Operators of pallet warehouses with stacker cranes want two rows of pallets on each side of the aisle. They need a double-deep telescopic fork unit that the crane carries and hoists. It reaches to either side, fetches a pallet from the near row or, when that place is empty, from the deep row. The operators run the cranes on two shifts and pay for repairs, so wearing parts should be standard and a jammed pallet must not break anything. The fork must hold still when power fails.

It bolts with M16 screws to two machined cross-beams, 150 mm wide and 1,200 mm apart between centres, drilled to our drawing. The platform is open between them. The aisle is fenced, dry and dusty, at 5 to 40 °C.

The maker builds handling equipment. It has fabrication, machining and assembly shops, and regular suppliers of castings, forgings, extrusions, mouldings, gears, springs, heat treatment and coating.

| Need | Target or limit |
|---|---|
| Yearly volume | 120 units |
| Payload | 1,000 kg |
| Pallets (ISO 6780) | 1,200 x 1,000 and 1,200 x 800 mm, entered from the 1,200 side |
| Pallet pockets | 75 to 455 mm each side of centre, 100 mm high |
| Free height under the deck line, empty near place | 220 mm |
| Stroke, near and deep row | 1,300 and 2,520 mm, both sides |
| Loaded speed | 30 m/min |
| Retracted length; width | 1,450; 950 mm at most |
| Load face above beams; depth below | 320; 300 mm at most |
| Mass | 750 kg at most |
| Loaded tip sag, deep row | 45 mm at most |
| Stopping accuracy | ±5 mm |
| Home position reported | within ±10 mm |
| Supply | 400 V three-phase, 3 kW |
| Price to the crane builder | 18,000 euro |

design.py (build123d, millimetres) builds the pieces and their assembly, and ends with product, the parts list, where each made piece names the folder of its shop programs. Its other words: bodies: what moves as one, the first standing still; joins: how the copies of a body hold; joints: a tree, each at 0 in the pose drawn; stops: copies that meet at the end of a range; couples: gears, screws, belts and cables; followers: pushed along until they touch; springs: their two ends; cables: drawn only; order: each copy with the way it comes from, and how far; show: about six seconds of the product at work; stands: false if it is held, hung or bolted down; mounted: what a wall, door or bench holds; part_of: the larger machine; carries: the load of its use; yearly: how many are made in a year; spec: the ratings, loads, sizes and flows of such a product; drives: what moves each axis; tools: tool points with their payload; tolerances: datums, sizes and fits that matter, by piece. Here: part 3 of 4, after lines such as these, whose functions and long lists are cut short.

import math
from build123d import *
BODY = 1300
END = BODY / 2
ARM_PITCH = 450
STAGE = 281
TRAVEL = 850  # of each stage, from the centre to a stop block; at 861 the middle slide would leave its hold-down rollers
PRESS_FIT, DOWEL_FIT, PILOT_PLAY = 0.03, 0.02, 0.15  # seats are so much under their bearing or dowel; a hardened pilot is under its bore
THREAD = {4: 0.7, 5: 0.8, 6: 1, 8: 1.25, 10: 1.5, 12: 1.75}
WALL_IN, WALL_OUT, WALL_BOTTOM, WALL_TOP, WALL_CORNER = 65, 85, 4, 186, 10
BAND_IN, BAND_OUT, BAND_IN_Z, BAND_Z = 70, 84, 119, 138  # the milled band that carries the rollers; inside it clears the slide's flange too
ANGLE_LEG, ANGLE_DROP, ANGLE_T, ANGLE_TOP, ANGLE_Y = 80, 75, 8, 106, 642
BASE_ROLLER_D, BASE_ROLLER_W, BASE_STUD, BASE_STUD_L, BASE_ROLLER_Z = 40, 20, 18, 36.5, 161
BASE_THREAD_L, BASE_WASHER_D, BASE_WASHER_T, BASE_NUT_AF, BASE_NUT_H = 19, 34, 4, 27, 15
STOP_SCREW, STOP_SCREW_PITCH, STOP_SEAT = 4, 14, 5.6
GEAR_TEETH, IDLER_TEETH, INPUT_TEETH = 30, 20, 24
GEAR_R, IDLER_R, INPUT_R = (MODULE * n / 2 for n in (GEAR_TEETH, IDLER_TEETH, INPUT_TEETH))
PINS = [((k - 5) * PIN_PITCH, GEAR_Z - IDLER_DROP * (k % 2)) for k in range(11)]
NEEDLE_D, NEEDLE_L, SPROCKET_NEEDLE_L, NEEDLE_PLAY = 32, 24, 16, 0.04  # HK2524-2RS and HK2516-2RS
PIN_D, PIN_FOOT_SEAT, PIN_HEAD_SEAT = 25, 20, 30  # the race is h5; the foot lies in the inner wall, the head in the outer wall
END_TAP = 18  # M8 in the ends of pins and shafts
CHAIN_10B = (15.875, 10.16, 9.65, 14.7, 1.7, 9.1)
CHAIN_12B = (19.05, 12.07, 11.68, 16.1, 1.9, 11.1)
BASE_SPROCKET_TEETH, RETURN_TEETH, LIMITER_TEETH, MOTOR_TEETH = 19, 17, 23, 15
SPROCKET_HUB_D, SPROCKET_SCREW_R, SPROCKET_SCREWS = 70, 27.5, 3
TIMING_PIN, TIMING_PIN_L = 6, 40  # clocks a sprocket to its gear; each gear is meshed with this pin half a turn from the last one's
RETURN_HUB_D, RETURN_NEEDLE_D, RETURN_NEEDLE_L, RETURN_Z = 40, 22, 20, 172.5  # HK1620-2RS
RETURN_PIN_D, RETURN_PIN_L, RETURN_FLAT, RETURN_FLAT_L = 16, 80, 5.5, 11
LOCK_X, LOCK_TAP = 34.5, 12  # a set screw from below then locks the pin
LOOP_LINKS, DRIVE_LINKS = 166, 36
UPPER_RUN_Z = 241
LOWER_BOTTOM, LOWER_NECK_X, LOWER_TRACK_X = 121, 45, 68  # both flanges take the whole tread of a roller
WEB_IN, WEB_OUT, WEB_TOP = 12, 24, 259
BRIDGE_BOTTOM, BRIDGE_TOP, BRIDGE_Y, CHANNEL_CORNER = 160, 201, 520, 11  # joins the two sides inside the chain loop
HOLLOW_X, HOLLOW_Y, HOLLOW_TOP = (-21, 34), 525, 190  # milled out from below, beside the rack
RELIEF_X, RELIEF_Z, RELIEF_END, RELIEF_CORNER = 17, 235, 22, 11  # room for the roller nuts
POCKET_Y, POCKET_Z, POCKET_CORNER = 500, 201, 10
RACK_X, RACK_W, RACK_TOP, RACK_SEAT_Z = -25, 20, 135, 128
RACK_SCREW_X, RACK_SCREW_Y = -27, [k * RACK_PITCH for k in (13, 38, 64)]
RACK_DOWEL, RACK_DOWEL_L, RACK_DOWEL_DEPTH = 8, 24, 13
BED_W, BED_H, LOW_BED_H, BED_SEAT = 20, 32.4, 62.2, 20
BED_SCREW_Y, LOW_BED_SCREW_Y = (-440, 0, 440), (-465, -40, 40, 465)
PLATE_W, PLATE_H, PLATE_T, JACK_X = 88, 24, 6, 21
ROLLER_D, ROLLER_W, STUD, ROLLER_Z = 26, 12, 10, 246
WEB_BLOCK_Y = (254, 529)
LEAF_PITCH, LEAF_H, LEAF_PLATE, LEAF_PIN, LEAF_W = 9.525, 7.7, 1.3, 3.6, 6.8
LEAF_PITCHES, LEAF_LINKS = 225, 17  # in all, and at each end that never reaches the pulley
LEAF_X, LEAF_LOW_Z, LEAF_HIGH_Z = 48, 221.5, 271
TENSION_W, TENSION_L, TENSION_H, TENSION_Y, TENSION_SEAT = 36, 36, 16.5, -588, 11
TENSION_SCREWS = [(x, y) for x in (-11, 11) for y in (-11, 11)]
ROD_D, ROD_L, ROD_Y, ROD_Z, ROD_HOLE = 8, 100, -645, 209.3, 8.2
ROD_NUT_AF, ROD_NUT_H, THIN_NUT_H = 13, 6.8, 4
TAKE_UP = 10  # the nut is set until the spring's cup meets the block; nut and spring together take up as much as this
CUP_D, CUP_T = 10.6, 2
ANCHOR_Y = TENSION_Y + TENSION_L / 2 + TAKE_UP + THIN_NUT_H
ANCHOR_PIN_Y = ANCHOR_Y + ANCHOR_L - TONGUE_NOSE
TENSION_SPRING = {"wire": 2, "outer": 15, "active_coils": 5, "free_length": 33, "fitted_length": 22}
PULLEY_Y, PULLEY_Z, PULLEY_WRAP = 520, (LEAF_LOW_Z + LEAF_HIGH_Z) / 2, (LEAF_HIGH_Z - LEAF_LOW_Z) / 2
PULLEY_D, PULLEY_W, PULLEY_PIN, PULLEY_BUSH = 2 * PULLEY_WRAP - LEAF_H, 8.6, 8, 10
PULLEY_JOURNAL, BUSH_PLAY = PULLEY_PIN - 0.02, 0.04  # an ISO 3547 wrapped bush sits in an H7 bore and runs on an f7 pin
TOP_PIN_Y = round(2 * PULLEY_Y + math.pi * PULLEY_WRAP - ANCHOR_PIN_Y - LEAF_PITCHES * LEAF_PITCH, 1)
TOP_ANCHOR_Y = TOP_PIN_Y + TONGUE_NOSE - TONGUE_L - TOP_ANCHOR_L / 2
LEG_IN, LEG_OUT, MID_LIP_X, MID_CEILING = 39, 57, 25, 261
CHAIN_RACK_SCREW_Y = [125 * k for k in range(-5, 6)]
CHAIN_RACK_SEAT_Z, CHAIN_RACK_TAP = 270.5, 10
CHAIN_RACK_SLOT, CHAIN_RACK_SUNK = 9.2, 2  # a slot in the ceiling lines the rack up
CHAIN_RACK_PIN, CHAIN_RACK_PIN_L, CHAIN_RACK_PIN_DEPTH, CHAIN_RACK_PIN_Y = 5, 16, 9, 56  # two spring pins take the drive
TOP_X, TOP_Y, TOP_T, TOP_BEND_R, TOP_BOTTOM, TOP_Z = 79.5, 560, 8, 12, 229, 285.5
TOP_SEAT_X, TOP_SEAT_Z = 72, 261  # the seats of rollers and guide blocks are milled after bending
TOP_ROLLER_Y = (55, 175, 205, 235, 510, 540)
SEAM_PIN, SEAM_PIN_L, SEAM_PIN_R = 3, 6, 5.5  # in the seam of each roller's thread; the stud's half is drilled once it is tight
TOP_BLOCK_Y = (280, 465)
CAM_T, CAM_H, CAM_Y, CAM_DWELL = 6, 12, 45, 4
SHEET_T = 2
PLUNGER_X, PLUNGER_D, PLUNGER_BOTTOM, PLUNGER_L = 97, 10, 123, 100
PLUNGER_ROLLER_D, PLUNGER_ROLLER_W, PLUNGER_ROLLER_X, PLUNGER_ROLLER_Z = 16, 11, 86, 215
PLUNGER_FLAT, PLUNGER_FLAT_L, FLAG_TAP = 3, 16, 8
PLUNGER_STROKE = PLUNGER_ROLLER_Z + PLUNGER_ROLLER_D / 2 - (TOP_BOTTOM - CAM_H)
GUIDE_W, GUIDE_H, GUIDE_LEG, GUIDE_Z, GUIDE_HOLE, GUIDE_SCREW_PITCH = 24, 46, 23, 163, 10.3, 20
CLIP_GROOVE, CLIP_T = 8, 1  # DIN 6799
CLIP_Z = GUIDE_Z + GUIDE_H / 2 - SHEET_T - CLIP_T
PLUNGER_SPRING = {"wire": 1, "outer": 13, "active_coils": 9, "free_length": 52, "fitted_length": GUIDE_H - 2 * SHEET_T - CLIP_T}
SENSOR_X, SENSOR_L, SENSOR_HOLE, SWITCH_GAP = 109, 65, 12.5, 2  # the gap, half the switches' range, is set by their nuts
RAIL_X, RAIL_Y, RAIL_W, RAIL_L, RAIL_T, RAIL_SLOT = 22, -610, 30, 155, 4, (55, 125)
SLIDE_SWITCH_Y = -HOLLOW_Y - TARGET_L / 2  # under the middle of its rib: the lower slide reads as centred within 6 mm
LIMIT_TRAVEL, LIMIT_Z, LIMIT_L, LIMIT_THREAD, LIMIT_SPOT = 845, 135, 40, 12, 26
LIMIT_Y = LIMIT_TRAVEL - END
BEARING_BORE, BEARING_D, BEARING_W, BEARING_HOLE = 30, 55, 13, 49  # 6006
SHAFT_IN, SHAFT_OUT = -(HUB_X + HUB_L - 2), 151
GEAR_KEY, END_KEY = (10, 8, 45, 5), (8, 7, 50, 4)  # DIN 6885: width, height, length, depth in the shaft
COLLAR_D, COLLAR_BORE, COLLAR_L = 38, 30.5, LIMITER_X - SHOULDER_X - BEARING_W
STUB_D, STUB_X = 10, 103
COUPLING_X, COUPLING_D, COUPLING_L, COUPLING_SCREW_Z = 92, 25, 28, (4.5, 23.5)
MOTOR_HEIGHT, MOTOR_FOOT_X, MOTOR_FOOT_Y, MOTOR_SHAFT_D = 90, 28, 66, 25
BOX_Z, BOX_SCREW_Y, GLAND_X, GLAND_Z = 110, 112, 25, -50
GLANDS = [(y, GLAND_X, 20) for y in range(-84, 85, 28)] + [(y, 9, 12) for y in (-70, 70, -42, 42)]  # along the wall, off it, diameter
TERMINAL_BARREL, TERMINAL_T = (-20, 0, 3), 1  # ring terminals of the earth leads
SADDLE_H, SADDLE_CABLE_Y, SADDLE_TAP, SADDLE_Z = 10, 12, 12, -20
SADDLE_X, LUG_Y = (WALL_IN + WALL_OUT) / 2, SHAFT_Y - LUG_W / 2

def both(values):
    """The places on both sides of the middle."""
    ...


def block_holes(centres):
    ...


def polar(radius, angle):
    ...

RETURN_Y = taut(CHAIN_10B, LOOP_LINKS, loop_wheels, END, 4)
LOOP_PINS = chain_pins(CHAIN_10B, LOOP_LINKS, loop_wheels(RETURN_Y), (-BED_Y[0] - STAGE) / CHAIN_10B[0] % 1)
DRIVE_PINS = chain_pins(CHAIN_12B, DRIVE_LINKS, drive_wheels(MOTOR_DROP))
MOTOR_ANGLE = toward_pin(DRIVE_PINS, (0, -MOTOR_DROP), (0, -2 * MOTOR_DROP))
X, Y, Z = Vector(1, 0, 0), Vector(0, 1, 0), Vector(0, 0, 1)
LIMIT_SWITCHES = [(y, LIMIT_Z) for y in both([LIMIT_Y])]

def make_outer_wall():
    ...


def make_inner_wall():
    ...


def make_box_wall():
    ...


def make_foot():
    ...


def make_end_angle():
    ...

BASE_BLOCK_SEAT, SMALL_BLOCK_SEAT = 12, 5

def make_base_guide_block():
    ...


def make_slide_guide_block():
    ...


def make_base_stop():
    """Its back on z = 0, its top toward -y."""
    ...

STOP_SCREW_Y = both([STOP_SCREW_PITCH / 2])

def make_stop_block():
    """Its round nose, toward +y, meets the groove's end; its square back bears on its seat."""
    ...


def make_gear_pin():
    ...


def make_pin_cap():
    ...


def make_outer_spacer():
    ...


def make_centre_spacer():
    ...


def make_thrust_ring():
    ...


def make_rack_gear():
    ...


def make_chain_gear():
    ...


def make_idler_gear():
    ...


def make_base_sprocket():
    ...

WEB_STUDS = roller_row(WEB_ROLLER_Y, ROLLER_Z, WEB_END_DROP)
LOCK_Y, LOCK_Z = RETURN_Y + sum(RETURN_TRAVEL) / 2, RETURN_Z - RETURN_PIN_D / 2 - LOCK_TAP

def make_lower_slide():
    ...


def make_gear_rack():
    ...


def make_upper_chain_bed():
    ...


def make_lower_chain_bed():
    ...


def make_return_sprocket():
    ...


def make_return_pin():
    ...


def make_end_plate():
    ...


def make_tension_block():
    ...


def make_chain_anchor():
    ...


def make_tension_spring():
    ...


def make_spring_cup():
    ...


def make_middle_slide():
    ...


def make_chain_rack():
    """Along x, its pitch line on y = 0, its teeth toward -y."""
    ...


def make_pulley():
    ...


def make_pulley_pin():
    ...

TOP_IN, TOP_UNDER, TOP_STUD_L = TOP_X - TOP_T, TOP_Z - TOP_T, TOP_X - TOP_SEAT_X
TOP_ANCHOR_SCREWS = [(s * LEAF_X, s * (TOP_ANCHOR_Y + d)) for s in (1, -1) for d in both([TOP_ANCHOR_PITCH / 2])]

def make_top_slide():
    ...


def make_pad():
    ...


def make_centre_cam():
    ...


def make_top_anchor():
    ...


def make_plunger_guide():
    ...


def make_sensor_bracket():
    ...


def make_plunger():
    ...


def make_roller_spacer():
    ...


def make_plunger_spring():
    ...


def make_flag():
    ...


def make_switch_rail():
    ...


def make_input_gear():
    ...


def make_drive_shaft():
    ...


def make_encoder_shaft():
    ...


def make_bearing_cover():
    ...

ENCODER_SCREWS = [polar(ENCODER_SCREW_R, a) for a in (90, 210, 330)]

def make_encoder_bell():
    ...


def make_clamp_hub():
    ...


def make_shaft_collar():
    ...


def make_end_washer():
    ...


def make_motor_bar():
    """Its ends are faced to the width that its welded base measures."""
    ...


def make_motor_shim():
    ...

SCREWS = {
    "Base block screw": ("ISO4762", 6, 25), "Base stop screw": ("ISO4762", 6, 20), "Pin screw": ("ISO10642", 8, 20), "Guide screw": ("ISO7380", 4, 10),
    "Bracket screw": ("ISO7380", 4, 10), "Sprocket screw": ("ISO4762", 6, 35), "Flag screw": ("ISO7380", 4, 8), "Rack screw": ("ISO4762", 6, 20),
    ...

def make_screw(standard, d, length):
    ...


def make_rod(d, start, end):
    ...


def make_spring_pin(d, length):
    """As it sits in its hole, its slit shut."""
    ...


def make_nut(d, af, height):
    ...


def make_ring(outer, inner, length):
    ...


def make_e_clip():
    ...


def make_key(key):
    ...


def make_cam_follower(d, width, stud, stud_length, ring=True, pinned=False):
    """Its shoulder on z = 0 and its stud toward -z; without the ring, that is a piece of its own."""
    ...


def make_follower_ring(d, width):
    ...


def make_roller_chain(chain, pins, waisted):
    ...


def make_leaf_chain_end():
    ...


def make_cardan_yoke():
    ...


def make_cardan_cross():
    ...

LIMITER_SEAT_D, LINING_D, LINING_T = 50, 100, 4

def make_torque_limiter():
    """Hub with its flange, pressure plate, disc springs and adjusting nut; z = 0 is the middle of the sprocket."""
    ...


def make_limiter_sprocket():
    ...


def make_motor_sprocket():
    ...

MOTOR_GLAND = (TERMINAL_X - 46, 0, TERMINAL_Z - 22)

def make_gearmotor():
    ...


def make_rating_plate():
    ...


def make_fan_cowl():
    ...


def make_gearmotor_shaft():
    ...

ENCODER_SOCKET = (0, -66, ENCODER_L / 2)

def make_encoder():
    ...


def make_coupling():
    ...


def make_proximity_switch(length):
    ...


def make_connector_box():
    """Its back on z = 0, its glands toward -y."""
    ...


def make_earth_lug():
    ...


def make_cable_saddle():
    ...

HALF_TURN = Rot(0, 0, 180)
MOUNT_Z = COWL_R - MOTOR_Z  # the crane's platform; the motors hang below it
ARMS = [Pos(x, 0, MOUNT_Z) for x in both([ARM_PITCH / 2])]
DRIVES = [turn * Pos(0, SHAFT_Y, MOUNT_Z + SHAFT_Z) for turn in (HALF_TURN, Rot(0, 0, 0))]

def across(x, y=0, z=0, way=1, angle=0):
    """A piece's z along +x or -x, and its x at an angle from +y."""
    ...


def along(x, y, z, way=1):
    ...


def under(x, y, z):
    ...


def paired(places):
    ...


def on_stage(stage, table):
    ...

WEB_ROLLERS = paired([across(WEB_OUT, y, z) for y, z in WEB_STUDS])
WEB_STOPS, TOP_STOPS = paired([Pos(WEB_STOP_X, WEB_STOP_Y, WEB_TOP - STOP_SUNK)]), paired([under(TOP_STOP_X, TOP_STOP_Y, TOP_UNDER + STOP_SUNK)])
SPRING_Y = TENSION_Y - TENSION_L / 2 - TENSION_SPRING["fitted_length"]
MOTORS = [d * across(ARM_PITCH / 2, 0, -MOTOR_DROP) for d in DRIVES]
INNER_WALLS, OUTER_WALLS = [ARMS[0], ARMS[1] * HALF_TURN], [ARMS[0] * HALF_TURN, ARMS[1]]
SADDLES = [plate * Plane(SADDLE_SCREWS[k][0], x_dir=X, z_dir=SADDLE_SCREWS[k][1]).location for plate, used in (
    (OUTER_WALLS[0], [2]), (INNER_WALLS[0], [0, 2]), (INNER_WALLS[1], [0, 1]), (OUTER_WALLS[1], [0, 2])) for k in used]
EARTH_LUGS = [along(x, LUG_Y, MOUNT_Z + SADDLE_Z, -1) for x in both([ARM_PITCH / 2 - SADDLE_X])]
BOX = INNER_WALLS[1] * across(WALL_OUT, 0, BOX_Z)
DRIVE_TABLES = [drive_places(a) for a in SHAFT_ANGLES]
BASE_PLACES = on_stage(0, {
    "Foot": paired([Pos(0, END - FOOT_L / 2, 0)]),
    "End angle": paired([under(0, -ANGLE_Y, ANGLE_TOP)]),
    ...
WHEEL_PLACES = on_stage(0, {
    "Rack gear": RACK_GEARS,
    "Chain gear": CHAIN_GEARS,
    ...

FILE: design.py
PLUNGER_PLACES = on_stage(0, {
    "Plunger": [Pos(PLUNGER_X, 0, PLUNGER_BOTTOM)],
    "Plunger clip": [Pos(PLUNGER_X, 0, CLIP_Z) * HALF_TURN],
    "Plunger roller": [across(PLUNGER_ROLLER_X, 0, PLUNGER_ROLLER_Z, -1)],
    "Roller spacer": [across(PLUNGER_X - PLUNGER_FLAT, 0, PLUNGER_ROLLER_Z, -1)],
    "Flag": [Pos(PLUNGER_X, 0, PLUNGER_BOTTOM - SHEET_T)],
    "Flag screw": [under(PLUNGER_X, 0, PLUNGER_BOTTOM - SHEET_T)],
})
LOWER_PLACES = on_stage(1, {
    "Lower slide": [Pos(0, 0, 0)],
    "Gear rack": [Pos(RACK_X, 0, 0)],
    "Rack screw": [under(RACK_SCREW_X, y, RACK_SEAT_Z) for y in both(RACK_SCREW_Y)],
    "Rack dowel": [Pos(RACK_SCREW_X, 0, RACK_TOP - RACK_DOWEL_L / 2)],
    "Upper chain bed": [Pos(0, 0, BRIDGE_TOP)],
    "Lower chain bed": [under(0, 0, HOLLOW_TOP)],
    "Bed screw": [Pos(0, y, BRIDGE_TOP + BED_SEAT) for y in BED_SCREW_Y] + [under(0, y, HOLLOW_TOP - BED_SEAT) for y in LOW_BED_SCREW_Y],
    "Return pin": [across(0, y, RETURN_Z, angle=-90) for y in both([RETURN_Y])],
    "Lock screw": [under(LOCK_X, y, RETURN_Z - RETURN_FLAT - SCREWS["Lock screw"][2]) for y in both([LOCK_Y])],
    "Endless chain": [across(0)],
    "End plate": paired([along(0, END, RETURN_Z)]),
    "Jack screw": paired([along(x, END + PLATE_T, RETURN_Z) for x in both([JACK_X])]),
    "Web roller stud": WEB_ROLLERS,
    "Web roller ring": WEB_ROLLERS,
    "Web roller nut": paired([across(RELIEF_X, y, z, -1) for y, z in WEB_STUDS]),
    "Web guide block": paired([across(WEB_OUT, y, ROLLER_Z) for y in both(WEB_BLOCK_Y)]),
    "Web block screw": paired([across(WEB_OUT + SMALL_BLOCK_SEAT, y, ROLLER_Z) for y in block_holes(WEB_BLOCK_Y)]),
    "Web stop": WEB_STOPS,
    "Web stop screw": [p * Pos(0, y, STOP_SEAT) for p in WEB_STOPS for y in STOP_SCREW_Y],
    "Tension block": paired([Pos(LEAF_X, TENSION_Y, POCKET_Z)]),
    "Tension screw": paired([Pos(LEAF_X + x, TENSION_Y + y, POCKET_Z + TENSION_SEAT) for x, y in TENSION_SCREWS]),
    "Tension spring": paired([along(LEAF_X, TENSION_Y - TENSION_L / 2, ROD_Z, -1)]),
})
TENSIONER_PLACES = on_stage(1, {
    "Tension rod": paired([along(LEAF_X, ROD_Y, ROD_Z, -1)]),
    "Spring cup": paired([along(LEAF_X, SPRING_Y, ROD_Z, -1)]),
    "Tension nut": paired([along(LEAF_X, SPRING_Y - CUP_T, ROD_Z, -1)]),
    "Lock nut": paired([along(LEAF_X, SPRING_Y - CUP_T - ROD_NUT_H, ROD_Z, -1)]),
    "Stop nut": paired([along(LEAF_X, ANCHOR_Y, ROD_Z, -1)]),
    "Chain anchor": paired([Pos(LEAF_X, ANCHOR_Y, ROD_Z)]),
    "Lower leaf chain": paired([Pos(LEAF_X, ANCHOR_PIN_Y, LEAF_LOW_Z)]),
})
MIDDLE_PLACES = on_stage(2, {
    "Middle slide": [Pos(0, 0, 0)],
    "Chain rack": [across(0, 0, UPPER_RUN_Z)],
    "Chain rack screw": [Pos(0, y, CHAIN_RACK_SEAT_Z) for y in CHAIN_RACK_SCREW_Y],
    "Chain rack pin": [Pos(0, y, MID_CEILING + CHAIN_RACK_SUNK - CHAIN_RACK_PIN_L / 2) for y in both([CHAIN_RACK_PIN_Y])],
    "Pulley pin": paired([across(LEG_IN, PULLEY_Y, PULLEY_Z)]),
})
TOP_PLACES = on_stage(3, {
    "Top slide": [Pos(0, 0, 0)],
    "Centre cam": [across(TOP_X - CAM_T, 0, TOP_BOTTOM)],
    "Pad": [Pos(0, 0, TOP_Z)],
    "Top roller": paired([across(TOP_SEAT_X, y, ROLLER_Z, -1) for y in both(TOP_ROLLER_Y)]),
    "Top guide block": paired([across(TOP_SEAT_X, y, ROLLER_Z, -1) for y in both(TOP_BLOCK_Y)]),
    "Top block screw": paired([across(TOP_SEAT_X - SMALL_BLOCK_SEAT, y, ROLLER_Z, -1) for y in block_holes(TOP_BLOCK_Y)]),
    "Seam pin": paired([across(TOP_X - SEAM_PIN_L, y, ROLLER_Z + SEAM_PIN_R) for y in both(TOP_ROLLER_Y)]),
    "Top stop": TOP_STOPS,
    "Top stop screw": [p * Pos(0, y, STOP_SEAT) for p in TOP_STOPS for y in STOP_SCREW_Y],
    "Top anchor": paired([Pos(LEAF_X, TOP_ANCHOR_Y, TOP_UNDER)]),
    "Anchor screw": [Pos(x, y, TOP_Z) for x, y in TOP_ANCHOR_SCREWS],
    "Upper leaf chain": paired([Pos(LEAF_X, TOP_PIN_Y, LEAF_HIGH_Z)]),
})

PLACES = BASE_PLACES | WHEEL_PLACES | PLUNGER_PLACES | LOWER_PLACES | TENSIONER_PLACES | MIDDLE_PLACES | TOP_PLACES | {
    name: [drive * p for drive, table in zip(DRIVES, DRIVE_TABLES) for p in table[name]] for name in DRIVE_TABLES[0]} | {
    "Outer wall": OUTER_WALLS,
    "Inner wall": INNER_WALLS[:1],
    "Box wall": INNER_WALLS[1:],
    "Gear pin": [arm * across(0, y, z, way) for arm, way in zip(ARMS, (-1, 1)) for y, z in PINS],
    "Limit switch": [INNER_WALLS[1] * across(LOWER_TRACK_X + SWITCH_GAP, y, z, -1) for y, z in LIMIT_SWITCHES],
    "Limit switch nut": [INNER_WALLS[1] * across(BAND_OUT, y, z) for y, z in LIMIT_SWITCHES],
    "Switch rail": [ARMS[1] * Pos(RAIL_X, RAIL_Y, ANGLE_TOP)],
    "Slide switch": [ARMS[1] * Pos(RAIL_X, SLIDE_SWITCH_Y, LOWER_BOTTOM - SWITCH_GAP)],
    "Slide switch nut": [ARMS[1] * p for p in (Pos(RAIL_X, SLIDE_SWITCH_Y, ANGLE_TOP + RAIL_T), under(RAIL_X, SLIDE_SWITCH_Y, ANGLE_TOP))],
    "Gearmotor": MOTORS,
    "Fan cowl": MOTORS,
    "Rating plate": MOTORS,
    "Gearmotor shaft": [p * Rot(0, 0, MOTOR_ANGLE) for p in MOTORS],
    "Connector box": [BOX],
    "Box screw": [BOX * Pos(x, 0, 4) for x in both([BOX_SCREW_Y])],
    "Earth lug": EARTH_LUGS,
    "Earth screw": [p * Pos(0, 0, TERMINAL_T) for p in EARTH_LUGS],
    "Cable saddle": SADDLES,
    "Saddle screw": [p * under(0, 0, -SADDLE_H) for p in SADDLES],
}


def placed(name, piece):
    return [place * piece for place in PLACES[name]]


if __name__ == "__main__":
    assembly = Compound(children=[
        *placed("Outer wall", make_outer_wall()),  # Outer wall
        *placed("Inner wall", make_inner_wall()),  # Inner wall
        *placed("Box wall", make_box_wall()),  # Box wall
        *placed("Foot", make_foot()),  # Foot
        *placed("End angle", make_end_angle()),  # End angle
        *placed("Base guide block", make_base_guide_block()),  # Base guide block
        *placed("Gear pin", make_gear_pin()),  # Gear pin
        *placed("Pin cap", make_pin_cap()),  # Pin cap
        *placed("Outer spacer", make_outer_spacer()),  # Outer spacer
        *placed("Centre spacer", make_centre_spacer()),  # Centre spacer
        *placed("Thrust ring", make_thrust_ring()),  # Thrust ring
        *placed("Rack gear", make_rack_gear()),  # Rack gear
        *placed("Chain gear", make_chain_gear()),  # Chain gear
        *placed("Idler gear", make_idler_gear()),  # Idler gear
        *placed("Base sprocket", make_base_sprocket()),  # Base sprocket
        *placed("Lower slide", make_lower_slide()),  # Lower slide
        *placed("Gear rack", make_gear_rack()),  # Gear rack
        *placed("Upper chain bed", make_upper_chain_bed()),  # Upper chain bed
        *placed("Lower chain bed", make_lower_chain_bed()),  # Lower chain bed
        *placed("Return sprocket", make_return_sprocket()),  # Return sprocket
        *placed("Return pin", make_return_pin()),  # Return pin
        *placed("End plate", make_end_plate()),  # End plate
        *placed("Tension block", make_tension_block()),  # Tension block
        *placed("Tension spring", make_tension_spring()),  # Tension spring
        *placed("Spring cup", make_spring_cup()),  # Spring cup
        *placed("Chain anchor", make_chain_anchor()),  # Chain anchor
        *placed("Middle slide", make_middle_slide()),  # Middle slide
        *placed("Chain rack", make_chain_rack()),  # Chain rack
        *placed("Pulley", make_pulley()),  # Pulley
        *placed("Top slide", make_top_slide()),  # Top slide
        *placed("Centre cam", make_centre_cam()),  # Centre cam
        *placed("Pad", make_pad()),  # Pad
        *placed("Top anchor", make_top_anchor()),  # Top anchor
        *placed("Plunger guide", make_plunger_guide()),  # Plunger guide
        *placed("Plunger", make_plunger()),  # Plunger
        *placed("Roller spacer", make_roller_spacer()),  # Roller spacer
        *placed("Plunger spring", make_plunger_spring()),  # Plunger spring
        *placed("Flag", make_flag()),  # Flag
        *placed("Sensor bracket", make_sensor_bracket()),  # Sensor bracket
        *placed("Switch rail", make_switch_rail()),  # Switch rail
        *placed("Drive shaft", make_drive_shaft()),  # Drive shaft
        *placed("Encoder shaft", make_encoder_shaft()),  # Encoder shaft
        *placed("Input gear", make_input_gear()),  # Input gear
        *placed("Bearing cover", make_bearing_cover()),  # Bearing cover
        *placed("Clamp hub", make_clamp_hub()),  # Clamp hub
        *placed("Shaft collar", make_shaft_collar()),  # Shaft collar
        *placed("End washer", make_end_washer()),  # End washer
        *placed("Motor bar", make_motor_bar()),  # Motor bar
        *placed("Motor shim", make_motor_shim()),  # Motor shim
        *placed("Encoder bell", make_encoder_bell()),  # Encoder bell
        *placed("Web guide block", make_slide_guide_block()),  # Web guide block
        *placed("Top guide block", make_slide_guide_block()),  # Top guide block
        *placed("Base stop", make_base_stop()),  # Base stop
        *placed("Web stop", make_stop_block()),  # Web stop
        *placed("Top stop", make_stop_block()),  # Top stop
        *placed("Gearmotor", make_gearmotor()),  # Gearmotor
        *placed("Fan cowl", make_fan_cowl()),  # Fan cowl
        *placed("Rating plate", make_rating_plate()),  # Rating plate
        *placed("Gearmotor shaft", make_gearmotor_shaft()),  # Gearmotor shaft
        *placed("Motor sprocket", make_motor_sprocket()),  # Motor sprocket
        *placed("Torque limiter", make_torque_limiter()),  # Torque limiter
        *placed("Limiter sprocket", make_limiter_sprocket()),  # Limiter sprocket
        *placed("Cardan yoke", make_cardan_yoke()),  # Cardan yoke
        *placed("Cardan cross", make_cardan_cross()),  # Cardan cross
        *placed("Encoder", make_encoder()),  # Encoder
        *placed("Coupling", make_coupling()),  # Coupling
        *placed("Proximity switch", make_proximity_switch(SENSOR_L)),  # Proximity switch
        *placed("Slide switch", make_proximity_switch(SENSOR_L)),  # Slide switch
        *placed("Limit switch", make_proximity_switch(LIMIT_L)),  # Limit switch
        *placed("Connector box", make_connector_box()),  # Connector box
        *placed("Earth lug", make_earth_lug()),  # Earth lug
        *placed("Cable saddle", make_cable_saddle()),  # Cable saddle
        *placed("Friction lining", make_ring(LINING_D, LIMITER_SEAT_D, LINING_T)),  # Friction lining
        *placed("Encoder rotor", make_rod(STUB_D, -30, 20)),  # Encoder rotor
        *placed("Drive chain", make_roller_chain(CHAIN_12B, DRIVE_PINS, True)),  # Drive chain
        *placed("Endless chain", make_roller_chain(CHAIN_10B, LOOP_PINS, False)),  # Endless chain
        *placed("Lower leaf chain", make_leaf_chain_end()),  # Lower leaf chain
        *placed("Upper leaf chain", make_leaf_chain_end()),  # Upper leaf chain
        *placed("Base roller stud", make_cam_follower(BASE_ROLLER_D, BASE_ROLLER_W, BASE_STUD, BASE_STUD_L, ring=False)),  # Base roller stud
        *placed("Base roller ring", make_follower_ring(BASE_ROLLER_D, BASE_ROLLER_W)),  # Base roller ring
        *placed("Base roller washer", make_ring(BASE_WASHER_D, BASE_STUD + 1, BASE_WASHER_T)),  # Base roller washer
        *placed("Base roller nut", make_nut(BASE_STUD, BASE_NUT_AF, BASE_NUT_H)),  # Base roller nut
        *placed("Web roller stud", make_cam_follower(ROLLER_D, ROLLER_W, STUD, WEB_OUT - WEB_IN, ring=False)),  # Web roller stud
        *placed("Web roller ring", make_follower_ring(ROLLER_D, ROLLER_W)),  # Web roller ring
        *placed("Web roller nut", make_nut(STUD, 16, 5)),  # Web roller nut
        *placed("Top roller", make_cam_follower(ROLLER_D, ROLLER_W, STUD, TOP_STUD_L, pinned=True)),  # Top roller
        *placed("Plunger roller", make_cam_follower(PLUNGER_ROLLER_D, PLUNGER_ROLLER_W, 6, 16)),  # Plunger roller
        *placed("Gear bearing", make_ring(NEEDLE_D, PIN_D + NEEDLE_PLAY, NEEDLE_L)),  # Gear bearing
        *placed("Sprocket bearing", make_ring(NEEDLE_D, PIN_D + NEEDLE_PLAY, SPROCKET_NEEDLE_L)),  # Sprocket bearing
        *placed("Return bearing", make_ring(RETURN_NEEDLE_D, RETURN_PIN_D + NEEDLE_PLAY, RETURN_NEEDLE_L)),  # Return bearing
        *placed("Pulley bush", make_ring(PULLEY_BUSH + PRESS_FIT, PULLEY_JOURNAL + BUSH_PLAY, PULLEY_PIN)),  # Pulley bush
        *placed("Bearing outer ring", make_ring(BEARING_D, COLLAR_D + 0.46, BEARING_W)),  # Bearing outer ring
        *placed("Bearing inner ring", make_ring(COLLAR_D + 0.4, BEARING_BORE, BEARING_W)),  # Bearing inner ring
        *placed("Pulley pin", make_pulley_pin()),  # Pulley pin
        *placed("Rack dowel", make_rod(RACK_DOWEL, 0, RACK_DOWEL_L)),  # Rack dowel
        *placed("Timing pin", make_spring_pin(TIMING_PIN, TIMING_PIN_L)),  # Timing pin
        *placed("Chain rack pin", make_spring_pin(CHAIN_RACK_PIN, CHAIN_RACK_PIN_L)),  # Chain rack pin
        *placed("Seam pin", make_spring_pin(SEAM_PIN, SEAM_PIN_L)),  # Seam pin
        *placed("Tension rod", make_rod(ROD_D, -ROD_L, 0)),  # Tension rod
        *placed("Gear key", make_key(GEAR_KEY)),  # Gear key
        *placed("Hub key", make_key(END_KEY)),  # Hub key
        *placed("Limiter key", make_key(END_KEY)),  # Limiter key
        *placed("Plunger clip", make_e_clip()),  # Plunger clip
        *placed("Tension nut", make_nut(ROD_D, ROD_NUT_AF, ROD_NUT_H)),  # Tension nut
        *placed("Lock nut", make_nut(ROD_D, ROD_NUT_AF, THIN_NUT_H)),  # Lock nut
        *placed("Stop nut", make_nut(ROD_D, ROD_NUT_AF, THIN_NUT_H)),  # Stop nut
        *placed("Switch nut", make_nut(12, 18, 6)),  # Switch nut
        *placed("Slide switch nut", make_nut(12, 18, 6)),  # Slide switch nut
        *placed("Limit switch nut", make_nut(12, 18, 6)),  # Limit switch nut
        *placed("Base block screw", make_screw(*SCREWS["Base block screw"])),  # Base block screw
        *placed("Base stop screw", make_screw(*SCREWS["Base stop screw"])),  # Base stop screw
        *placed("Pin screw", make_screw(*SCREWS["Pin screw"])),  # Pin screw
        *placed("Guide screw", make_screw(*SCREWS["Guide screw"])),  # Guide screw
        *placed("Bracket screw", make_screw(*SCREWS["Bracket screw"])),  # Bracket screw
        *placed("Sprocket screw", make_screw(*SCREWS["Sprocket screw"])),  # Sprocket screw
        *placed("Flag screw", make_screw(*SCREWS["Flag screw"])),  # Flag screw
        *placed("Rack screw", make_screw(*SCREWS["Rack screw"])),  # Rack screw
        *placed("Bed screw", make_screw(*SCREWS["Bed screw"])),  # Bed screw
        *placed("Jack screw", make_screw(*SCREWS["Jack screw"])),  # Jack screw
        *placed("Lock screw", make_screw(*SCREWS["Lock screw"])),  # Lock screw
        *placed("Web block screw", make_screw(*SCREWS["Web block screw"])),  # Web block screw
        *placed("Web stop screw", make_screw(*SCREWS["Web stop screw"])),  # Web stop screw
        *placed("Tension screw", make_screw(*SCREWS["Tension screw"])),  # Tension screw
        *placed("Chain rack screw", make_screw(*SCREWS["Chain rack screw"])),  # Chain rack screw
        *placed("Top block screw", make_screw(*SCREWS["Top block screw"])),  # Top block screw
        *placed("Top stop screw", make_screw(*SCREWS["Top stop screw"])),  # Top stop screw
        *placed("Anchor screw", make_screw(*SCREWS["Anchor screw"])),  # Anchor screw
        *placed("Gear set screw", make_screw(*SCREWS["Gear set screw"])),  # Gear set screw
        *placed("Cover screw", make_screw(*SCREWS["Cover screw"])),  # Cover screw
        *placed("Clamp screw", make_screw(*SCREWS["Clamp screw"])),  # Clamp screw
        *placed("Flange screw", make_screw(*SCREWS["Flange screw"])),  # Flange screw
        *placed("End screw", make_screw(*SCREWS["End screw"])),  # End screw
        *placed("Motor screw", make_screw(*SCREWS["Motor screw"])),  # Motor screw
        *placed("Lug screw", make_screw(*SCREWS["Lug screw"])),  # Lug screw
        *placed("Bell screw", make_screw(*SCREWS["Bell screw"])),  # Bell screw
        *placed("Encoder screw", make_screw(*SCREWS["Encoder screw"])),  # Encoder screw
        *placed("Coupling screw", make_screw(*SCREWS["Coupling screw"])),  # Coupling screw
        *placed("Box screw", make_screw(*SCREWS["Box screw"])),  # Box screw
        *placed("Earth screw", make_screw(*SCREWS["Earth screw"])),  # Earth screw
        *placed("Saddle screw", make_screw(*SCREWS["Saddle screw"])),  # Saddle screw
    ])


# ======== The product
SIDES, STROKES = ("left", "right"), ("deep", "near")
PAINT, BLACKENED, MOTOR_PAINT = "#3b3c40 paint", "blackened steel", "#566e7a paint"
S355, C45, CRMO, MNCR, FREE = "structural steel S355", "steel C45", "alloy steel 42CrMo4", "case-hardening steel 16MnCr5", "free-cutting steel 11SMnPb30"


def made(folder, material, finish):
    return {"folder": folder, "material": material, "finish": finish}


def bought(name, grams, finish="bright steel", threads=(), material="steel"):
    return {"bought": name, "material": material, "finish": finish, "grams": grams, **({"threads": list(threads)} if threads else {})}


def thread(male, d, pitch, start, end):
    return {"male": male, "d": d, "pitch": pitch, "from": list(start), "to": list(end)}


def stud_thread(d, pitch, start, end):
    return [thread(True, d, pitch, (0, 0, -start), (0, 0, -end))]


GEARMOTOR = "helical geared motor 1.5 kW, 400 V 3.4 A, 1420 rpm, ratio 19.3, 185 N m, with 16 N m spring brake 24 V and thermal protector (PTC)"
LIMITER = "friction torque limiter 100, adjustable to 400 N m, bore 30, with sprocket 12B-1 of 23 teeth"
CARDAN = "flanged cardan joint 80 x 152, centring 47 H7, 400 N m"
ENCODER = "absolute multi-turn encoder 65, 24 V 3 W, shaft 10, clamping flange"
# With 1000 kg at the deep stroke a base roller bears 16 kN at the rear and at most 15 kN in front; hoisting adds a quarter, and its stud allows 25.9 kN.
BASE_FOLLOWER = "cam follower CF18V, full complement of needles, 40 x 20, static rating 51 kN, stud M18x1.5"
# A web roller then bears 6.7 kN and a top roller 4.1 kN. Both are ordered with solid studs that end flush with web and flange;
# they are tightened to 13 N m, within what their 4 mm sockets bear, and their shoulders take the bending.
WEB_FOLLOWER = "cam follower KRV26, short solid stud M10x1 x 12"
BALL_BEARING, LEAF_CHAIN = "ball bearing 6006-2RS, 30 x 55 x 13", f"leaf chain AL322, {LEAF_PITCHES} pitches"

PIECES = {
    **{name: made(name.lower().replace(" ", "_"), material, finish) for names, material, finish in (
        (("Outer wall", "Inner wall", "Box wall", "Foot", "End angle", "Switch rail", "Motor bar"), S355, PAINT),
        (("Top slide", "Centre cam"), S355, "#6c6f74 paint"),
        (("End plate",), S355, BLACKENED),
        (("Lower slide",), CRMO, PAINT),
        (("Middle slide",), CRMO, "grey steel"),
        (("Gear rack", "Chain rack"), CRMO, "steel"),
        (("Drive shaft", "Encoder shaft", "Chain anchor", "Top anchor", "Base stop"), CRMO, BLACKENED),
        (("Rack gear", "Chain gear", "Idler gear", "Input gear", "Return pin"), MNCR, BLACKENED),
        (("Base sprocket", "Return sprocket", "Pulley", "Tension block", "Bearing cover"), C45, BLACKENED),
        (("Clamp hub",), C45, "zinc steel"),
        (("Gear pin",), MNCR, "steel"),
        (("Pin cap", "End washer", "Spring cup"), FREE, "zinc steel"),
        (("Outer spacer", "Centre spacer", "Thrust ring", "Shaft collar", "Plunger", "Roller spacer"), FREE, BLACKENED),
        (("Plunger guide", "Sensor bracket", "Flag", "Motor shim"), "steel DC01", "zinc steel"),
        (("Base guide block",), "HDPE", "white plastic"),
        (("Upper chain bed", "Lower chain bed"), "HDPE", "black plastic"),
        (("Encoder bell",), "aluminium 6061-T6", "aluminium"),
        (("Tension spring",), "spring steel", "copper"),
        (("Plunger spring",), "stainless steel 304", "steel"),
        (("Pad",), "rubber NBR", "#55555d rubber"),
    ) for name in names},
    "Web guide block": made("slide_guide_block", "HDPE", "white plastic"),
    "Top guide block": made("slide_guide_block", "HDPE", "white plastic"),
    "Web stop": made("stop_block", CRMO, BLACKENED),
    "Top stop": made("stop_block", CRMO, BLACKENED),
    "Pulley pin": made("pulley_pin", MNCR, "steel"),
    "Gearmotor": bought(GEARMOTOR, 25000, MOTOR_PAINT, [thread(False, 10, THREAD[10], (x, MOTOR_HEIGHT, z), (x, MOTOR_HEIGHT - 19, z))
                                                        for x in both([MOTOR_FOOT_Y]) for z in both([MOTOR_FOOT_X])], "cast iron"),
    "Fan cowl": bought(GEARMOTOR, 4500, "#6b8490 paint"),  # with the brake and the fan
    "Rating plate": bought(GEARMOTOR, 5, "aluminium", material="aluminium"),
    "Gearmotor shaft": bought(GEARMOTOR, 650, threads=[thread(False, 8, THREAD[8], (0, 0, SHAFT_OUT), (0, 0, SHAFT_OUT - END_TAP))]),
    "Motor sprocket": bought(f"sprocket 12B-1, {MOTOR_TEETH} teeth, bore 25, keyway 8", 1000, BLACKENED),
    "Drive chain": bought(f"roller chain 12B-1, simplex, {DRIVE_LINKS} pitches", 880, "grey steel"),
    "Endless chain": bought(f"roller chain 10B-1, straight plates, {LOOP_LINKS} pitches", 2600, "grey steel"),
    "Lower leaf chain": bought(LEAF_CHAIN, 45, "grey steel"),
    "Upper leaf chain": bought(LEAF_CHAIN, 45, "grey steel"),
    "Torque limiter": bought(LIMITER, 1800, "grey steel"),
    "Friction lining": bought(LIMITER, 45, "#6b4034 plastic", material="phenolic laminate"),
    "Limiter sprocket": bought(LIMITER, 1100, BLACKENED),
    "Cardan yoke": bought(CARDAN, 850, "black paint"),
    "Cardan cross": bought(CARDAN, 350, BLACKENED),
    "Encoder": bought(ENCODER, 550, "aluminium", [thread(False, 4, THREAD[4], (-x, -y, 0), (-x, -y, 8)) for x, y in ENCODER_SCREWS], "aluminium"),
    "Encoder rotor": bought(ENCODER, 40),
    "Coupling": bought("bellows coupling 25 x 28, bores 10", 25, "aluminium",
                       [thread(False, 4, THREAD[4], (COUPLING_D / 2, 0, z), (STUB_D / 2, 0, z)) for z in COUPLING_SCREW_Z], "aluminium"),
    **{name: bought("inductive proximity switch M12x1, 4 mm, PNP, 24 V 10 mA", 40, "nickel", stud_thread(12, 1, 1, SENSOR_L - 10), "brass")
       for name in ("Proximity switch", "Slide switch")},
    "Limit switch": bought("inductive proximity switch M12x1, short, flush, 4 mm, PNP, 24 V 10 mA", 25, "nickel", stud_thread(LIMIT_THREAD, 1, 1, LIMIT_L - 10), "brass"),
    "Connector box": bought("terminal box IP65 with 11 glands, earth stud and 3 keyed M23 sockets, 400 V 20 A", 750, "grey paint", material="aluminium"),
    "Earth lug": bought("ring terminal DIN 46234 5-6", 2, "tin", material="copper"),
    "Cable saddle": bought("twin cable clamp for 6 mm cables", 6, "black plastic", material="PA6"),
    "Base roller stud": bought(BASE_FOLLOWER, 160, BLACKENED, stud_thread(BASE_STUD, 1.5, BASE_STUD_L - BASE_THREAD_L, BASE_STUD_L)),
    "Base roller ring": bought(BASE_FOLLOWER, 82),
    "Base roller washer": bought("hardened washer 19 x 34 x 4", 20, "#6e4a38 paint"),
    "Base roller nut": bought("hexagon nut M18x1.5, ISO 8673", 45, "grey steel", [thread(False, BASE_STUD, 1.5, (0, 0, 0), (0, 0, BASE_NUT_H))]),
    "Web roller stud": bought(WEB_FOLLOWER, 34, "grey steel", stud_thread(STUD, 1, 5, WEB_OUT - WEB_IN)),
    "Web roller ring": bought(WEB_FOLLOWER, 21),
    "Top roller": bought("cam follower KRV26, short solid stud M10x1 x 7.5", 52, threads=stud_thread(STUD, 1, 0, TOP_STUD_L)),
    "Plunger roller": bought("cam follower KR16, stud M6", 19, threads=stud_thread(6, 1, 8, 16)),
    "Gear bearing": bought("sealed drawn cup needle bearing HK2524-2RS, 25 x 32 x 24", 40),
    "Sprocket bearing": bought("sealed drawn cup needle bearing HK2516-2RS, 25 x 32 x 16", 27),
    "Timing pin": bought(f"slotted spring pin ISO 8752 {TIMING_PIN} x {TIMING_PIN_L}", 5.5),
    "Chain rack pin": bought(f"slotted spring pin ISO 8752 {CHAIN_RACK_PIN} x {CHAIN_RACK_PIN_L}", 1.5),
    "Seam pin": bought(f"slotted spring pin ISO 8752 {SEAM_PIN} x {SEAM_PIN_L}", 0.2),
    "Return bearing": bought("sealed drawn cup needle bearing HK1620-2RS, 16 x 22 x 20", 18),
    "Pulley bush": bought("wrapped composite bush 8 x 10 x 8", 2),
    "Bearing outer ring": bought(BALL_BEARING, 80),
    "Bearing inner ring": bought(BALL_BEARING, 40),
    "Gear key": bought("parallel key DIN6885 A 10 x 8 x 45, steel C45", 27),
    "Hub key": bought("parallel key DIN6885 A 8 x 7 x 50, steel C45", 21),
    "Limiter key": bought("parallel key DIN6885 A 8 x 7 x 50, steel C45", 21),
    "Rack dowel": {"bought": f"ISO2338 {RACK_DOWEL}x{RACK_DOWEL_L}"},
    "Tension rod": {"bought": f"ROD M{ROD_D}x{ROD_L}"},
    "Tension nut": {"bought": f"ISO4032 M{ROD_D}"},
    **{name: {"bought": f"ISO4035 M{ROD_D}"} for name in ("Lock nut", "Stop nut")},
    "Web roller nut": {"bought": "ISO4035 M10x1"},
    **{name: {"bought": "ISO4035 M12x1"} for name in ("Switch nut", "Limit switch nut")},
    "Slide switch nut": {"bought": "ISO4035 M12x1", "finish": "brass"},
    "Plunger clip": {"bought": f"DIN6799 {CLIP_GROOVE}"},
    **{name: {"bought": f"{standard} M{d}x{length}", "finish": BLACKENED} for name, (standard, d, length) in SCREWS.items()},
}


def copies(name, side=None):
    """The names of a piece's copies: all, or those of one arm or drive."""
    names = [f"{name}-{k + 1}" for k in range(len(PLACES[name]))]
    return names if side is None else names[side * len(names) // 2:(side + 1) * len(names) // 2]


def one(name, side, k=0):
    return copies(name, side)[k]


def place_of(copy):
    name, _, number = copy.rpartition("-")
    return PLACES[name][int(number) - 1]


def point(place, x=0, y=0, z=0):
    return [round(v, 3) for v in (place * Pos(x, y, z)).position]


def heading(place, way=Z):
    return [round(v, 4) + 0.0 for v in (place * Pos(way)).position - place.position]


def put(names, way, travel, then=None):
    return {"put": names, "path": [list(Vector(way) * travel), list(then)]} if then else {"put": names, "from": list(way), "travel": travel}


def sideways(names, travel, hub):
    """Screws round a hub that are brought to their holes from the side."""
    def outward(name):
        off, axis = place_of(name).position - place_of(hub).position, Vector(heading(place_of(hub)))
        return (off - axis * off.dot(axis)).normalized()

    return [put([name], heading(place_of(name)), travel, outward(name) * 45) for name in names]


def axially(names, travel, sense=1, then=None):
    """Steps that bring copies in along their own axes, one step for each direction."""
    ways = {}
    for name in names:
        ways.setdefault(tuple(heading(place_of(name), Z * sense)), []).append(name)
    return [put(group, way, travel, then) for way, group in ways.items()]


bodies, joins, joints, couples, stops, followers, springs, cables, order = {"frame": copies("Foot")}, [], [], [], [], [], [], [], []
RANGE = [-TRAVEL - STAGE, TRAVEL - STAGE]


def wheel(name, on, members):
    bodies[name] = members
    joints.append({"name": name, "type": "hinge", "on": on, "moves": name, "at": point(place_of(members[0])), "axis": [1, 0, 0]})


def couple(follows, drive, ratio, between=None, **how):
    couples.append({"follows": follows, "drive": drive, "ratio": ratio, **({"between": between} if between else {}), **how})


def row_wheel(side, row, k):
    return f"{SIDES[side]} {STROKES[row]} {'idler' if k % 2 else 'gear'} {k // 2 + 1}"


def row_mesh(side, row, k, driver):
    a, b = row_wheel(side, row, k), row_wheel(side, row, driver)
    couple(a, b, -GEAR_TEETH / IDLER_TEETH if k % 2 else -IDLER_TEETH / GEAR_TEETH, [bodies[a][0], bodies[b][0]])


# ---- Arms: bodies, joints and joins
WALLS = [("Inner wall-1", "Outer wall-1"), ("Outer wall-2", "Box wall-1")]  # at +x and at -x of each arm
for side, arm in enumerate(SIDES):
    carrier = "frame"
    for stage, table, z, stop, meets in (("lower", LOWER_PLACES, BASE_ROLLER_Z, "Base stop", "Lower slide"),
                                         ("middle", MIDDLE_PLACES, ROLLER_Z, "Web stop", "Middle slide"),
                                         ("top", TOP_PLACES, ROLLER_Z, "Top stop", "Middle slide")):
        name = f"{arm} {stage}"
        bodies[name] = [copy for piece in table for copy in copies(piece, side)]
        joints.append({"name": name, "type": "slide", "on": carrier, "moves": name, "at": point(place_of(bodies[name][0]), z=z), "axis": [0, 1, 0], "range": RANGE})
        ends = RANGE if stage == "middle" else RANGE[::-1]
        stops += [{"joint": name, "at": at, "between": [block, one(meets, side)]} for at, block in zip(ends, copies(stop, side))]
        carrier = name
    for piece, row, first in (("Rack gear", 0, 0), ("Chain gear", 1, 6)):
        for k, gear in enumerate(copies(piece, side)):
            members = [gear, one("Gear bearing", side, first + k)]
            if row:
                needles, sprocket, pin = (one(name, side, k) for name in ("Sprocket bearing", "Base sprocket", "Timing pin"))
                members += [needles, sprocket, pin] + copies("Sprocket screw", side)[SPROCKET_SCREWS * k:][:SPROCKET_SCREWS]
                joins += [[needles, gear, "press"], [pin, gear, "press"], [pin, sprocket, "press"]]
            wheel(row_wheel(side, row, 2 * k), "frame", members)
    for k, gear in enumerate(copies("Idler gear", side)):
        wheel(row_wheel(side, k // 5, 2 * (k % 5) + 1), "frame", [gear, one("Gear bearing", side, 12 + k)])
    joins += [[*bodies[row_wheel(side, row, k)][:2], "press"] for row in (0, 1) for k in range(len(PINS))]
    for k in (0, 1):
        wheel(f"{arm} return {k + 1}", f"{arm} lower", [one("Return sprocket", side, k), one("Return bearing", side, k)])
        wheel(f"{arm} pulley {k + 1}", f"{arm} middle", [one("Pulley", side, k), one("Pulley bush", side, k)])
        joins += [[one(a, side, k), one(b, side, k), kind] for a, b, kind in (
            ("Return bearing", "Return sprocket", "press"), ("Pulley bush", "Pulley", "press"),
            ("Lower leaf chain", "Chain anchor", "linked"), ("Upper leaf chain", "Top anchor", "linked"))]
        joins.append([one("Pulley pin", side, k), one("Middle slide", side), "press"])
        tensioner, spring, block = f"{arm} tensioner {k + 1}", one("Tension spring", side, k), one("Tension block", side, k)
        bodies[tensioner] = [one(piece, side, k) for piece in TENSIONER_PLACES]
        joints.append({"name": tensioner, "type": "slide", "on": f"{arm} lower", "moves": tensioner, "at": point(place_of(spring)),
                       "axis": heading(place_of(spring)), "range": [0, TAKE_UP], "holds_by": "load"})
        stops += [{"joint": tensioner, "at": at, "between": [one(piece, side, k), block]} for at, piece in ((0, "Spring cup"), (TAKE_UP, "Stop nut"))]
        springs.append({"copy": spring, "from": [f"{arm} lower", point(place_of(spring))],
                        "to": [tensioner, point(place_of(spring), z=TENSION_SPRING["fitted_length"])]})
        low, high, pulley = (place_of(one(name, side, k)) for name in ("Lower leaf chain", "Upper leaf chain", "Pulley"))
        out, back = heading(low, Y), heading(low, -Y)
        cables.append({"d": LEAF_W, "finish": "grey steel", "through": [
            [tensioner, point(low, y=LEAF_LINKS * LEAF_PITCH), out],
            *[[f"{arm} middle", point(pulley, *polar(PULLEY_WRAP, a), PULLEY_W / 2), heading(pulley, Vector(polar(1, a + 90)))] for a in (-90, -45, 0, 45, 90)],
            [f"{arm} top", point(high, y=LEAF_LINKS * LEAF_PITCH), back]]})
    joins += [[part, plate, "weld"] for plate in WALLS[side] for part in copies("Foot", side) + copies("End angle", side)]  # MAG fillets
    joins += [[one("Centre cam", side), one("Top slide", side), "weld"], [one("Pad", side), one("Top slide", side), "glue"],
              [one("Rack dowel", side), one("Lower slide", side), "press"]]
    joins += [[pin, one(piece, side), "press"] for pins, piece in (("Chain rack pin", "Chain rack"), ("Chain rack pin", "Middle slide"), ("Seam pin", "Top slide"))
              for pin in copies(pins, side)]
    plunger = f"{arm} plunger"
    bodies[plunger] = [one(piece, side) for piece in PLUNGER_PLACES]
    joints.append({"name": plunger, "type": "slide", "on": "frame", "moves": plunger, "at": point(ARMS[side], PLUNGER_X, 0, GUIDE_Z), "axis": [0, 0, 1],
                   "range": [-PLUNGER_STROKE - 1, 0]})
    followers.append({"joint": plunger, "between": [one("Plunger roller", side), one("Centre cam", side)], "toward": 1})
    seat = place_of(one("Plunger spring", side))
    springs.append({"copy": one("Plunger spring", side), "from": ["frame", point(seat)], "to": [plunger, point(seat, z=PLUNGER_SPRING["fitted_length"])]})
joins.append(["Switch rail-1", one("End angle", 1), "weld"])

# ---- Drives: bodies, joints and joins
for row, stroke in enumerate(STROKES):
    turning = ("Drive shaft", "Encoder shaft", "Input gear", "Gear key", "Gear set screw", "Hub key", "Limiter key", "Bearing inner ring", "Clamp hub", "Clamp screw",
               "Cardan yoke", "Cardan cross", "Flange screw", "Shaft collar", "Torque limiter", "Friction lining", "Limiter sprocket", "Coupling", "Coupling screw",
               "Encoder rotor")
    wheel(f"{stroke} shaft", "frame", [copy for piece in turning for copy in copies(piece, row)] + [one("End washer", row), one("End screw", row)])
    wheel(f"{stroke} motor", "frame", [one("Gearmotor shaft", row), one("Motor sprocket", row), one("End washer", row, 1), one("End screw", row, 1)])
    shafts = [one("Drive shaft", row), one("Encoder shaft", row)]
    seats = (WALLS[1] + WALLS[0])[::1 if row else -1]
    joins += [[ring, seat, "press"] for ring, seat in zip(copies("Bearing outer ring", row), seats)]
    joins += [[ring, shafts[k // 2], "press"] for k, ring in enumerate(copies("Bearing inner ring", row))]
    joins += [[hub, shaft, "clamp"] for hub, shaft in zip(copies("Clamp hub", row), shafts)]

# ---- The two trains, each followed from the right arm's slide to its motor and on to the left arm
RACK_RATIO = -math.degrees(1 / GEAR_R)  # degrees a millimetre
LOOP_RATIO = -360 / (RETURN_TEETH * CHAIN_10B[0])
MESHED_PIN, INPUT_PIN = 6, (1, 9)


def cross_over(row):
    """Right idler, cardan shaft, motor and left idler."""
    right, left, shaft = row_wheel(1, row, INPUT_PIN[row]), row_wheel(0, row, INPUT_PIN[row]), f"{STROKES[row]} shaft"
    couple(shaft, right, -IDLER_TEETH / INPUT_TEETH, [one("Input gear", row, 1 - row), bodies[right][0]])
    couple(f"{STROKES[row]} motor", shaft, LIMITER_TEETH / MOTOR_TEETH, [one("Motor sprocket", row), one("Limiter sprocket", row)], belt=one("Drive chain", row))
    couple(left, shaft, -INPUT_TEETH / IDLER_TEETH, [bodies[left][0], one("Input gear", row, row)])


def spread(side, row, start):
    for k in (*range(start + 1, len(PINS)), *range(start - 1, -1, -1)):
        row_mesh(side, row, k, k - 1 if k > start else k + 1)


def chained(side, pins):
    """The sprockets on these pins, and the second return sprocket, follow the endless chain."""
    first, chain = f"{SIDES[side]} return 1", one("Endless chain", side)
    couple(f"{SIDES[side]} return 2", first, 1, copies("Return sprocket", side)[::-1], belt=chain)
    for k in pins:
        couple(row_wheel(side, 1, k), first, -RETURN_TEETH / BASE_SPROCKET_TEETH, [one("Base sprocket", side, k // 2), bodies[first][0]], belt=chain, crossed=True)


couple(row_wheel(1, 0, MESHED_PIN), "right lower", RACK_RATIO, [one("Rack gear", 1, MESHED_PIN // 2), one("Gear rack", 1)])
spread(1, 0, MESHED_PIN)
cross_over(0)
spread(0, 0, INPUT_PIN[0])
couple("left lower", row_wheel(0, 0, MESHED_PIN), 1 / RACK_RATIO, [one("Gear rack", 0), one("Rack gear", 0, MESHED_PIN // 2)])

# The near train is a differential: its sprockets pay out the middle stage's travel less the lower stage's, and so stand still in a deep stroke.
couple("right return 1", "right middle", LOOP_RATIO, [one("Return sprocket", 1), one("Chain rack", 1)], belt=one("Endless chain", 1))
chained(1, range(0, 11, 2))
for k in range(1, 11, 2):
    row_mesh(1, 1, k, k - 1)
cross_over(1)
row_mesh(0, 1, 10, 9)
couple("left return 1", row_wheel(0, 1, 10), -BASE_SPROCKET_TEETH / RETURN_TEETH, [one("Return sprocket", 0), one("Base sprocket", 0, 5)],
       belt=one("Endless chain", 0), crossed=True)
chained(0, range(0, 9, 2))
for k in range(1, 9, 2):
    row_mesh(0, 1, k, k + 1)
couple("left middle", "left return 1", 1 / LOOP_RATIO, [one("Chain rack", 0), one("Return sprocket", 0)], belt=one("Endless chain", 0))
for arm in SIDES:
    couple(f"{arm} top", f"{arm} middle", 1, cable=True)


# ---- Leads, all on the fixed bases
def via(x, y, z, way):
    return [["frame", [x, y, round(MOUNT_Z + z, 3)], list(way)]]


def clipped(x, y, z, way):
    """Through the saddle on the wall at x."""
    return via(x - 10 * way.X, y, z, way) + via(x + 10 * way.X, y, z, way)


def crossing(y, z):
    """From the left base to the right one, between the deep motor and its cardan."""
    return via(-85, y, z, X) + via(20, y, z, X)


def lead(d, unit, outlet, way, course, gland, finish="black rubber"):
    x, y, z = point(BOX, -GLANDS[gland][0], GLAND_Z, GLANDS[gland][1])
    cables.append({"d": d, "finish": finish, "through": [
        ["frame", point(unit, *outlet), heading(unit, way)], *course, ["frame", [x, y, z - 15], list(Z)], ["frame", [x, y, z], list(Z)]]})


IN_X, OUT_X, RISER_X = ARM_PITCH / 2 - SADDLE_X, ARM_PITCH / 2 + SADDLE_X, ARM_PITCH / 2 - WALL_OUT - GLAND_X
CLIP_Y, HIGH, LOW, BELOW = LUG_Y - SADDLE_H / 2, SADDLE_Z + SADDLE_CABLE_Y, SADDLE_Z - SADDLE_CABLE_Y, WALL_BOTTOM - SADDLE_H / 2
GREEN_YELLOW = "#7c9a2e plastic"
lead(12, MOTORS[0], MOTOR_GLAND, -X, via(15, -105, -155, X) + via(RISER_X, GLANDS[0][0], -60, Z), 0)

lead(6, place_of("Encoder-1"), ENCODER_SOCKET, -Y, via(362, -290, -92, (Y - X).normalized()) + clipped(OUT_X, -CLIP_Y, LOW, -X) + clipped(IN_X, -CLIP_Y, LOW, -X)
     + via(100, -190, -20, Y) + via(98, -85, 5, Y), 1)
lead(6, place_of("Encoder-2"), ENCODER_SOCKET, -Y, via(-362, 290, -92, (X - Y).normalized()) + clipped(-OUT_X, CLIP_Y, LOW, X) + via(-245, 185, LOW, -Y)
     + via(-205, -185, LOW, -Y) + clipped(-IN_X, -CLIP_Y, LOW, X) + crossing(-250, -68) + via(85, -170, -45, Y) + via(88, -65, -12, Y), 2)
lead(5, place_of("Proximity switch-1"), (0, 0, -SENSOR_L), -Z, clipped(-IN_X, -SADDLE_CABLE_Y, BELOW, -X) + via(-190, -45, HIGH, -Y) + via(-190, -200, HIGH, -Y)
     + clipped(-IN_X, -CLIP_Y, HIGH, X) + crossing(-256, -58) + via(70, -170, -30, Y) + via(76, -40, -5, Y), 3)
lead(5, place_of("Slide switch-1"), (0, 0, -SENSOR_L), -Z, via(235, -440, -50, Y) + via(225, -260, -50, Y) + via(195, -55, HIGH, Y)
     + clipped(IN_X, -SADDLE_CABLE_Y, BELOW, -X), 4)
lead(5, place_of("Proximity switch-2"), (0, 0, -SENSOR_L), -Z, clipped(OUT_X, SADDLE_CABLE_Y, BELOW, -X) + clipped(IN_X, SADDLE_CABLE_Y, BELOW, -X), 5)
lead(12, MOTORS[1], MOTOR_GLAND, -X, via(RISER_X, GLANDS[6][0], -40, Z), 6)
lead(4, EARTH_LUGS[0], TERMINAL_BARREL, -X, via(-198, 200, SADDLE_Z, -Y) + via(-185, -185, SADDLE_Z, -Y) + clipped(-IN_X, 15 - CLIP_Y, LOW, X) + crossing(-241, -70)
     + via(60, -180, -60, Y) + via(105, -120, -25, Y), 7, GREEN_YELLOW)
lead(4, EARTH_LUGS[1], TERMINAL_BARREL, -X, via(110, 205, SADDLE_Z, -Y) + via(130, 110, 0, -Y), 8, GREEN_YELLOW)
for switch, s, gland in zip(copies("Limit switch"), (1, -1), (10, 9)):
    lead(4, place_of(switch), (0, 0, -LIMIT_L), -Z, via(96, s * LIMIT_Y, LIMIT_Z - 22, -Z) + via(131, s * 150, 50, (Y * -s - Z).normalized()) + via(134, s * 66, 16, Y * -s), gland)

# ---- Order of assembly
def group(name, first, steps):
    order.append({"group": name, "steps": [{"put": first}, *steps]})
    return [f"@{name}"]


def in_arm(side, *pieces):
    return [copy for piece in pieces for copy in copies(piece) if (place_of(copy).position.X > 0) == side]


def fitted(side, *pieces):
    """Steps for an arm's pieces that come in along their axes, each given with its travel."""
    return [step for piece, travel in pieces for step in axially(in_arm(side, piece), travel)]


def base_steps(side):
    """Each station is stacked on its spigots, lowered into the open base, pushed into mesh with the last one and pinned at once."""
    steps = [put(list(WALLS[side]), Z, 120), put(copies("End angle", side), Z, 170), *fitted(side, ("Switch rail", 90))]
    for k, at in enumerate(PINS):
        wheels = []
        for name in (row_wheel(side, row, k) for row in (0, 1)):
            gear, needles, *sprocket = bodies[name]
            wheels += group(name, [gear], axially([needles], 30) + axially(sprocket[:2], 30, -1) + axially(sprocket[2:], 45))
        stack = [wheels[0], one("Centre spacer" if k % 2 else "Thrust ring", side, k // 2), wheels[1], one("Outer spacer", side, k)]
        station = group(f"{SIDES[side]} station {k + 1}", [one("Outer spacer", side, -1 - k)], [put([name], X, 30) for name in stack])
        steps += [put(station, (Vector(0, *at) - Vector(0, *PINS[k - 1])).normalized(), 10, Z * 180), *axially([one("Gear pin", side, k)], 170)]
    steps += fitted(side, ("Pin cap", 20), ("Pin screw", 30)) + axially(in_arm(side, "Base roller stud", "Base roller ring"), 40)
    steps += fitted(side, ("Base roller washer", 30), ("Base roller nut", 30), ("Base guide block", 20))
    return steps + axially(copies("Base block screw", side), 42, then=Z * 50)


def lower_steps(side):
    """The slide is fed in against one stop, turning the free gear rows as it comes; the other stop closes the way behind it."""
    steps = [put(copies("Rack dowel", side), -Z, 40), put(copies("Gear rack", side), -Z, 40)]
    steps += fitted(side, ("Rack screw", 40), ("Upper chain bed", 70), ("Lower chain bed", 90), ("Bed screw", 100), ("Tension block", 70), ("Tension screw", 70))
    steps += [put(copies("Web roller nut", side), Z, 30), *axially(in_arm(side, "Web roller stud", "Web roller ring"), 30)]
    for k, way in enumerate((-Y, Y)):
        name = f"{SIDES[side]} return {k + 1}"
        steps.append(put(group(name, bodies[name][:1], [put(bodies[name][1:], X, 30)]), way, 130))
    steps += [put(copies("Return pin", side), X, 120), {"put": copies("Endless chain", side), "in_place": "wound"}, put(copies("Stop nut", side), Z, 70)]
    steps += fitted(side, ("End plate", 20), ("Jack screw", 80), ("Lock screw", 60), ("Web guide block", 20), ("Web block screw", 30),
                    ("Chain anchor", 70), ("Tension rod", 110), ("Tension spring", 50), ("Spring cup", 50), ("Tension nut", 30), ("Lock nut", 30))
    slide = group(f"{SIDES[side]} lower", copies("Lower slide", side), steps + [{"put": copies("Lower leaf chain", side), "in_place": "threaded"}])
    first, last = (axially([block], 40, then=Z * 100) + axially([screw], 30) for block, screw in zip(copies("Base stop", side), copies("Base stop screw", side)))
    return [*first, put(slide, -Y, BODY + STAGE + 20), *last]


def stop_steps(piece, side, k, **more):
    return [{**step, **more} for step in axially([one(piece, side, k)], 60) + axially(copies(f"{piece} screw", side)[2 * k:][:2], 60)]


def middle_steps(side):
    pulleys = [f"{SIDES[side]} pulley {k}" for k in (1, 2)]
    steps = [put(group(name, bodies[name][:1], axially(bodies[name][1:], 15)), Z, 60) for name in pulleys] + fitted(side, ("Pulley pin", 35))
    steps += [put(copies("Chain rack pin", side), -Z, 70), put(copies("Chain rack", side), -Z, 70), put(copies("Chain rack screw", side), Z, 30)]
    slide = group(f"{SIDES[side]} middle", copies("Middle slide", side), steps)
    pushed_on = {copy: [0, 9 * CHAIN_10B[0], 0] for name in [f"{SIDES[side]} middle", *pulleys] for copy in bodies[name]}
    return [*stop_steps("Web stop", side, 1), put(slide, -Y, BODY + STAGE + 20), *stop_steps("Web stop", side, 0, aside=pushed_on)]


def top_steps(side):
    steps = [put(copies("Centre cam", side), -Z, 20), put(copies("Top anchor", side), -Z, 60), *stop_steps("Top stop", side, 0)]
    steps += fitted(side, ("Anchor screw", 25), ("Top roller", 20), ("Seam pin", 20), ("Top guide block", 20), ("Top block screw", 25))
    slide = group(f"{SIDES[side]} top", copies("Top slide", side), steps + [{"put": copies("Upper leaf chain", side), "in_place": "threaded"}])
    return [put(slide, -Y, BODY + 2 * STAGE), *stop_steps("Top stop", side, 1), put(copies("Pad", side), Z, 20)]
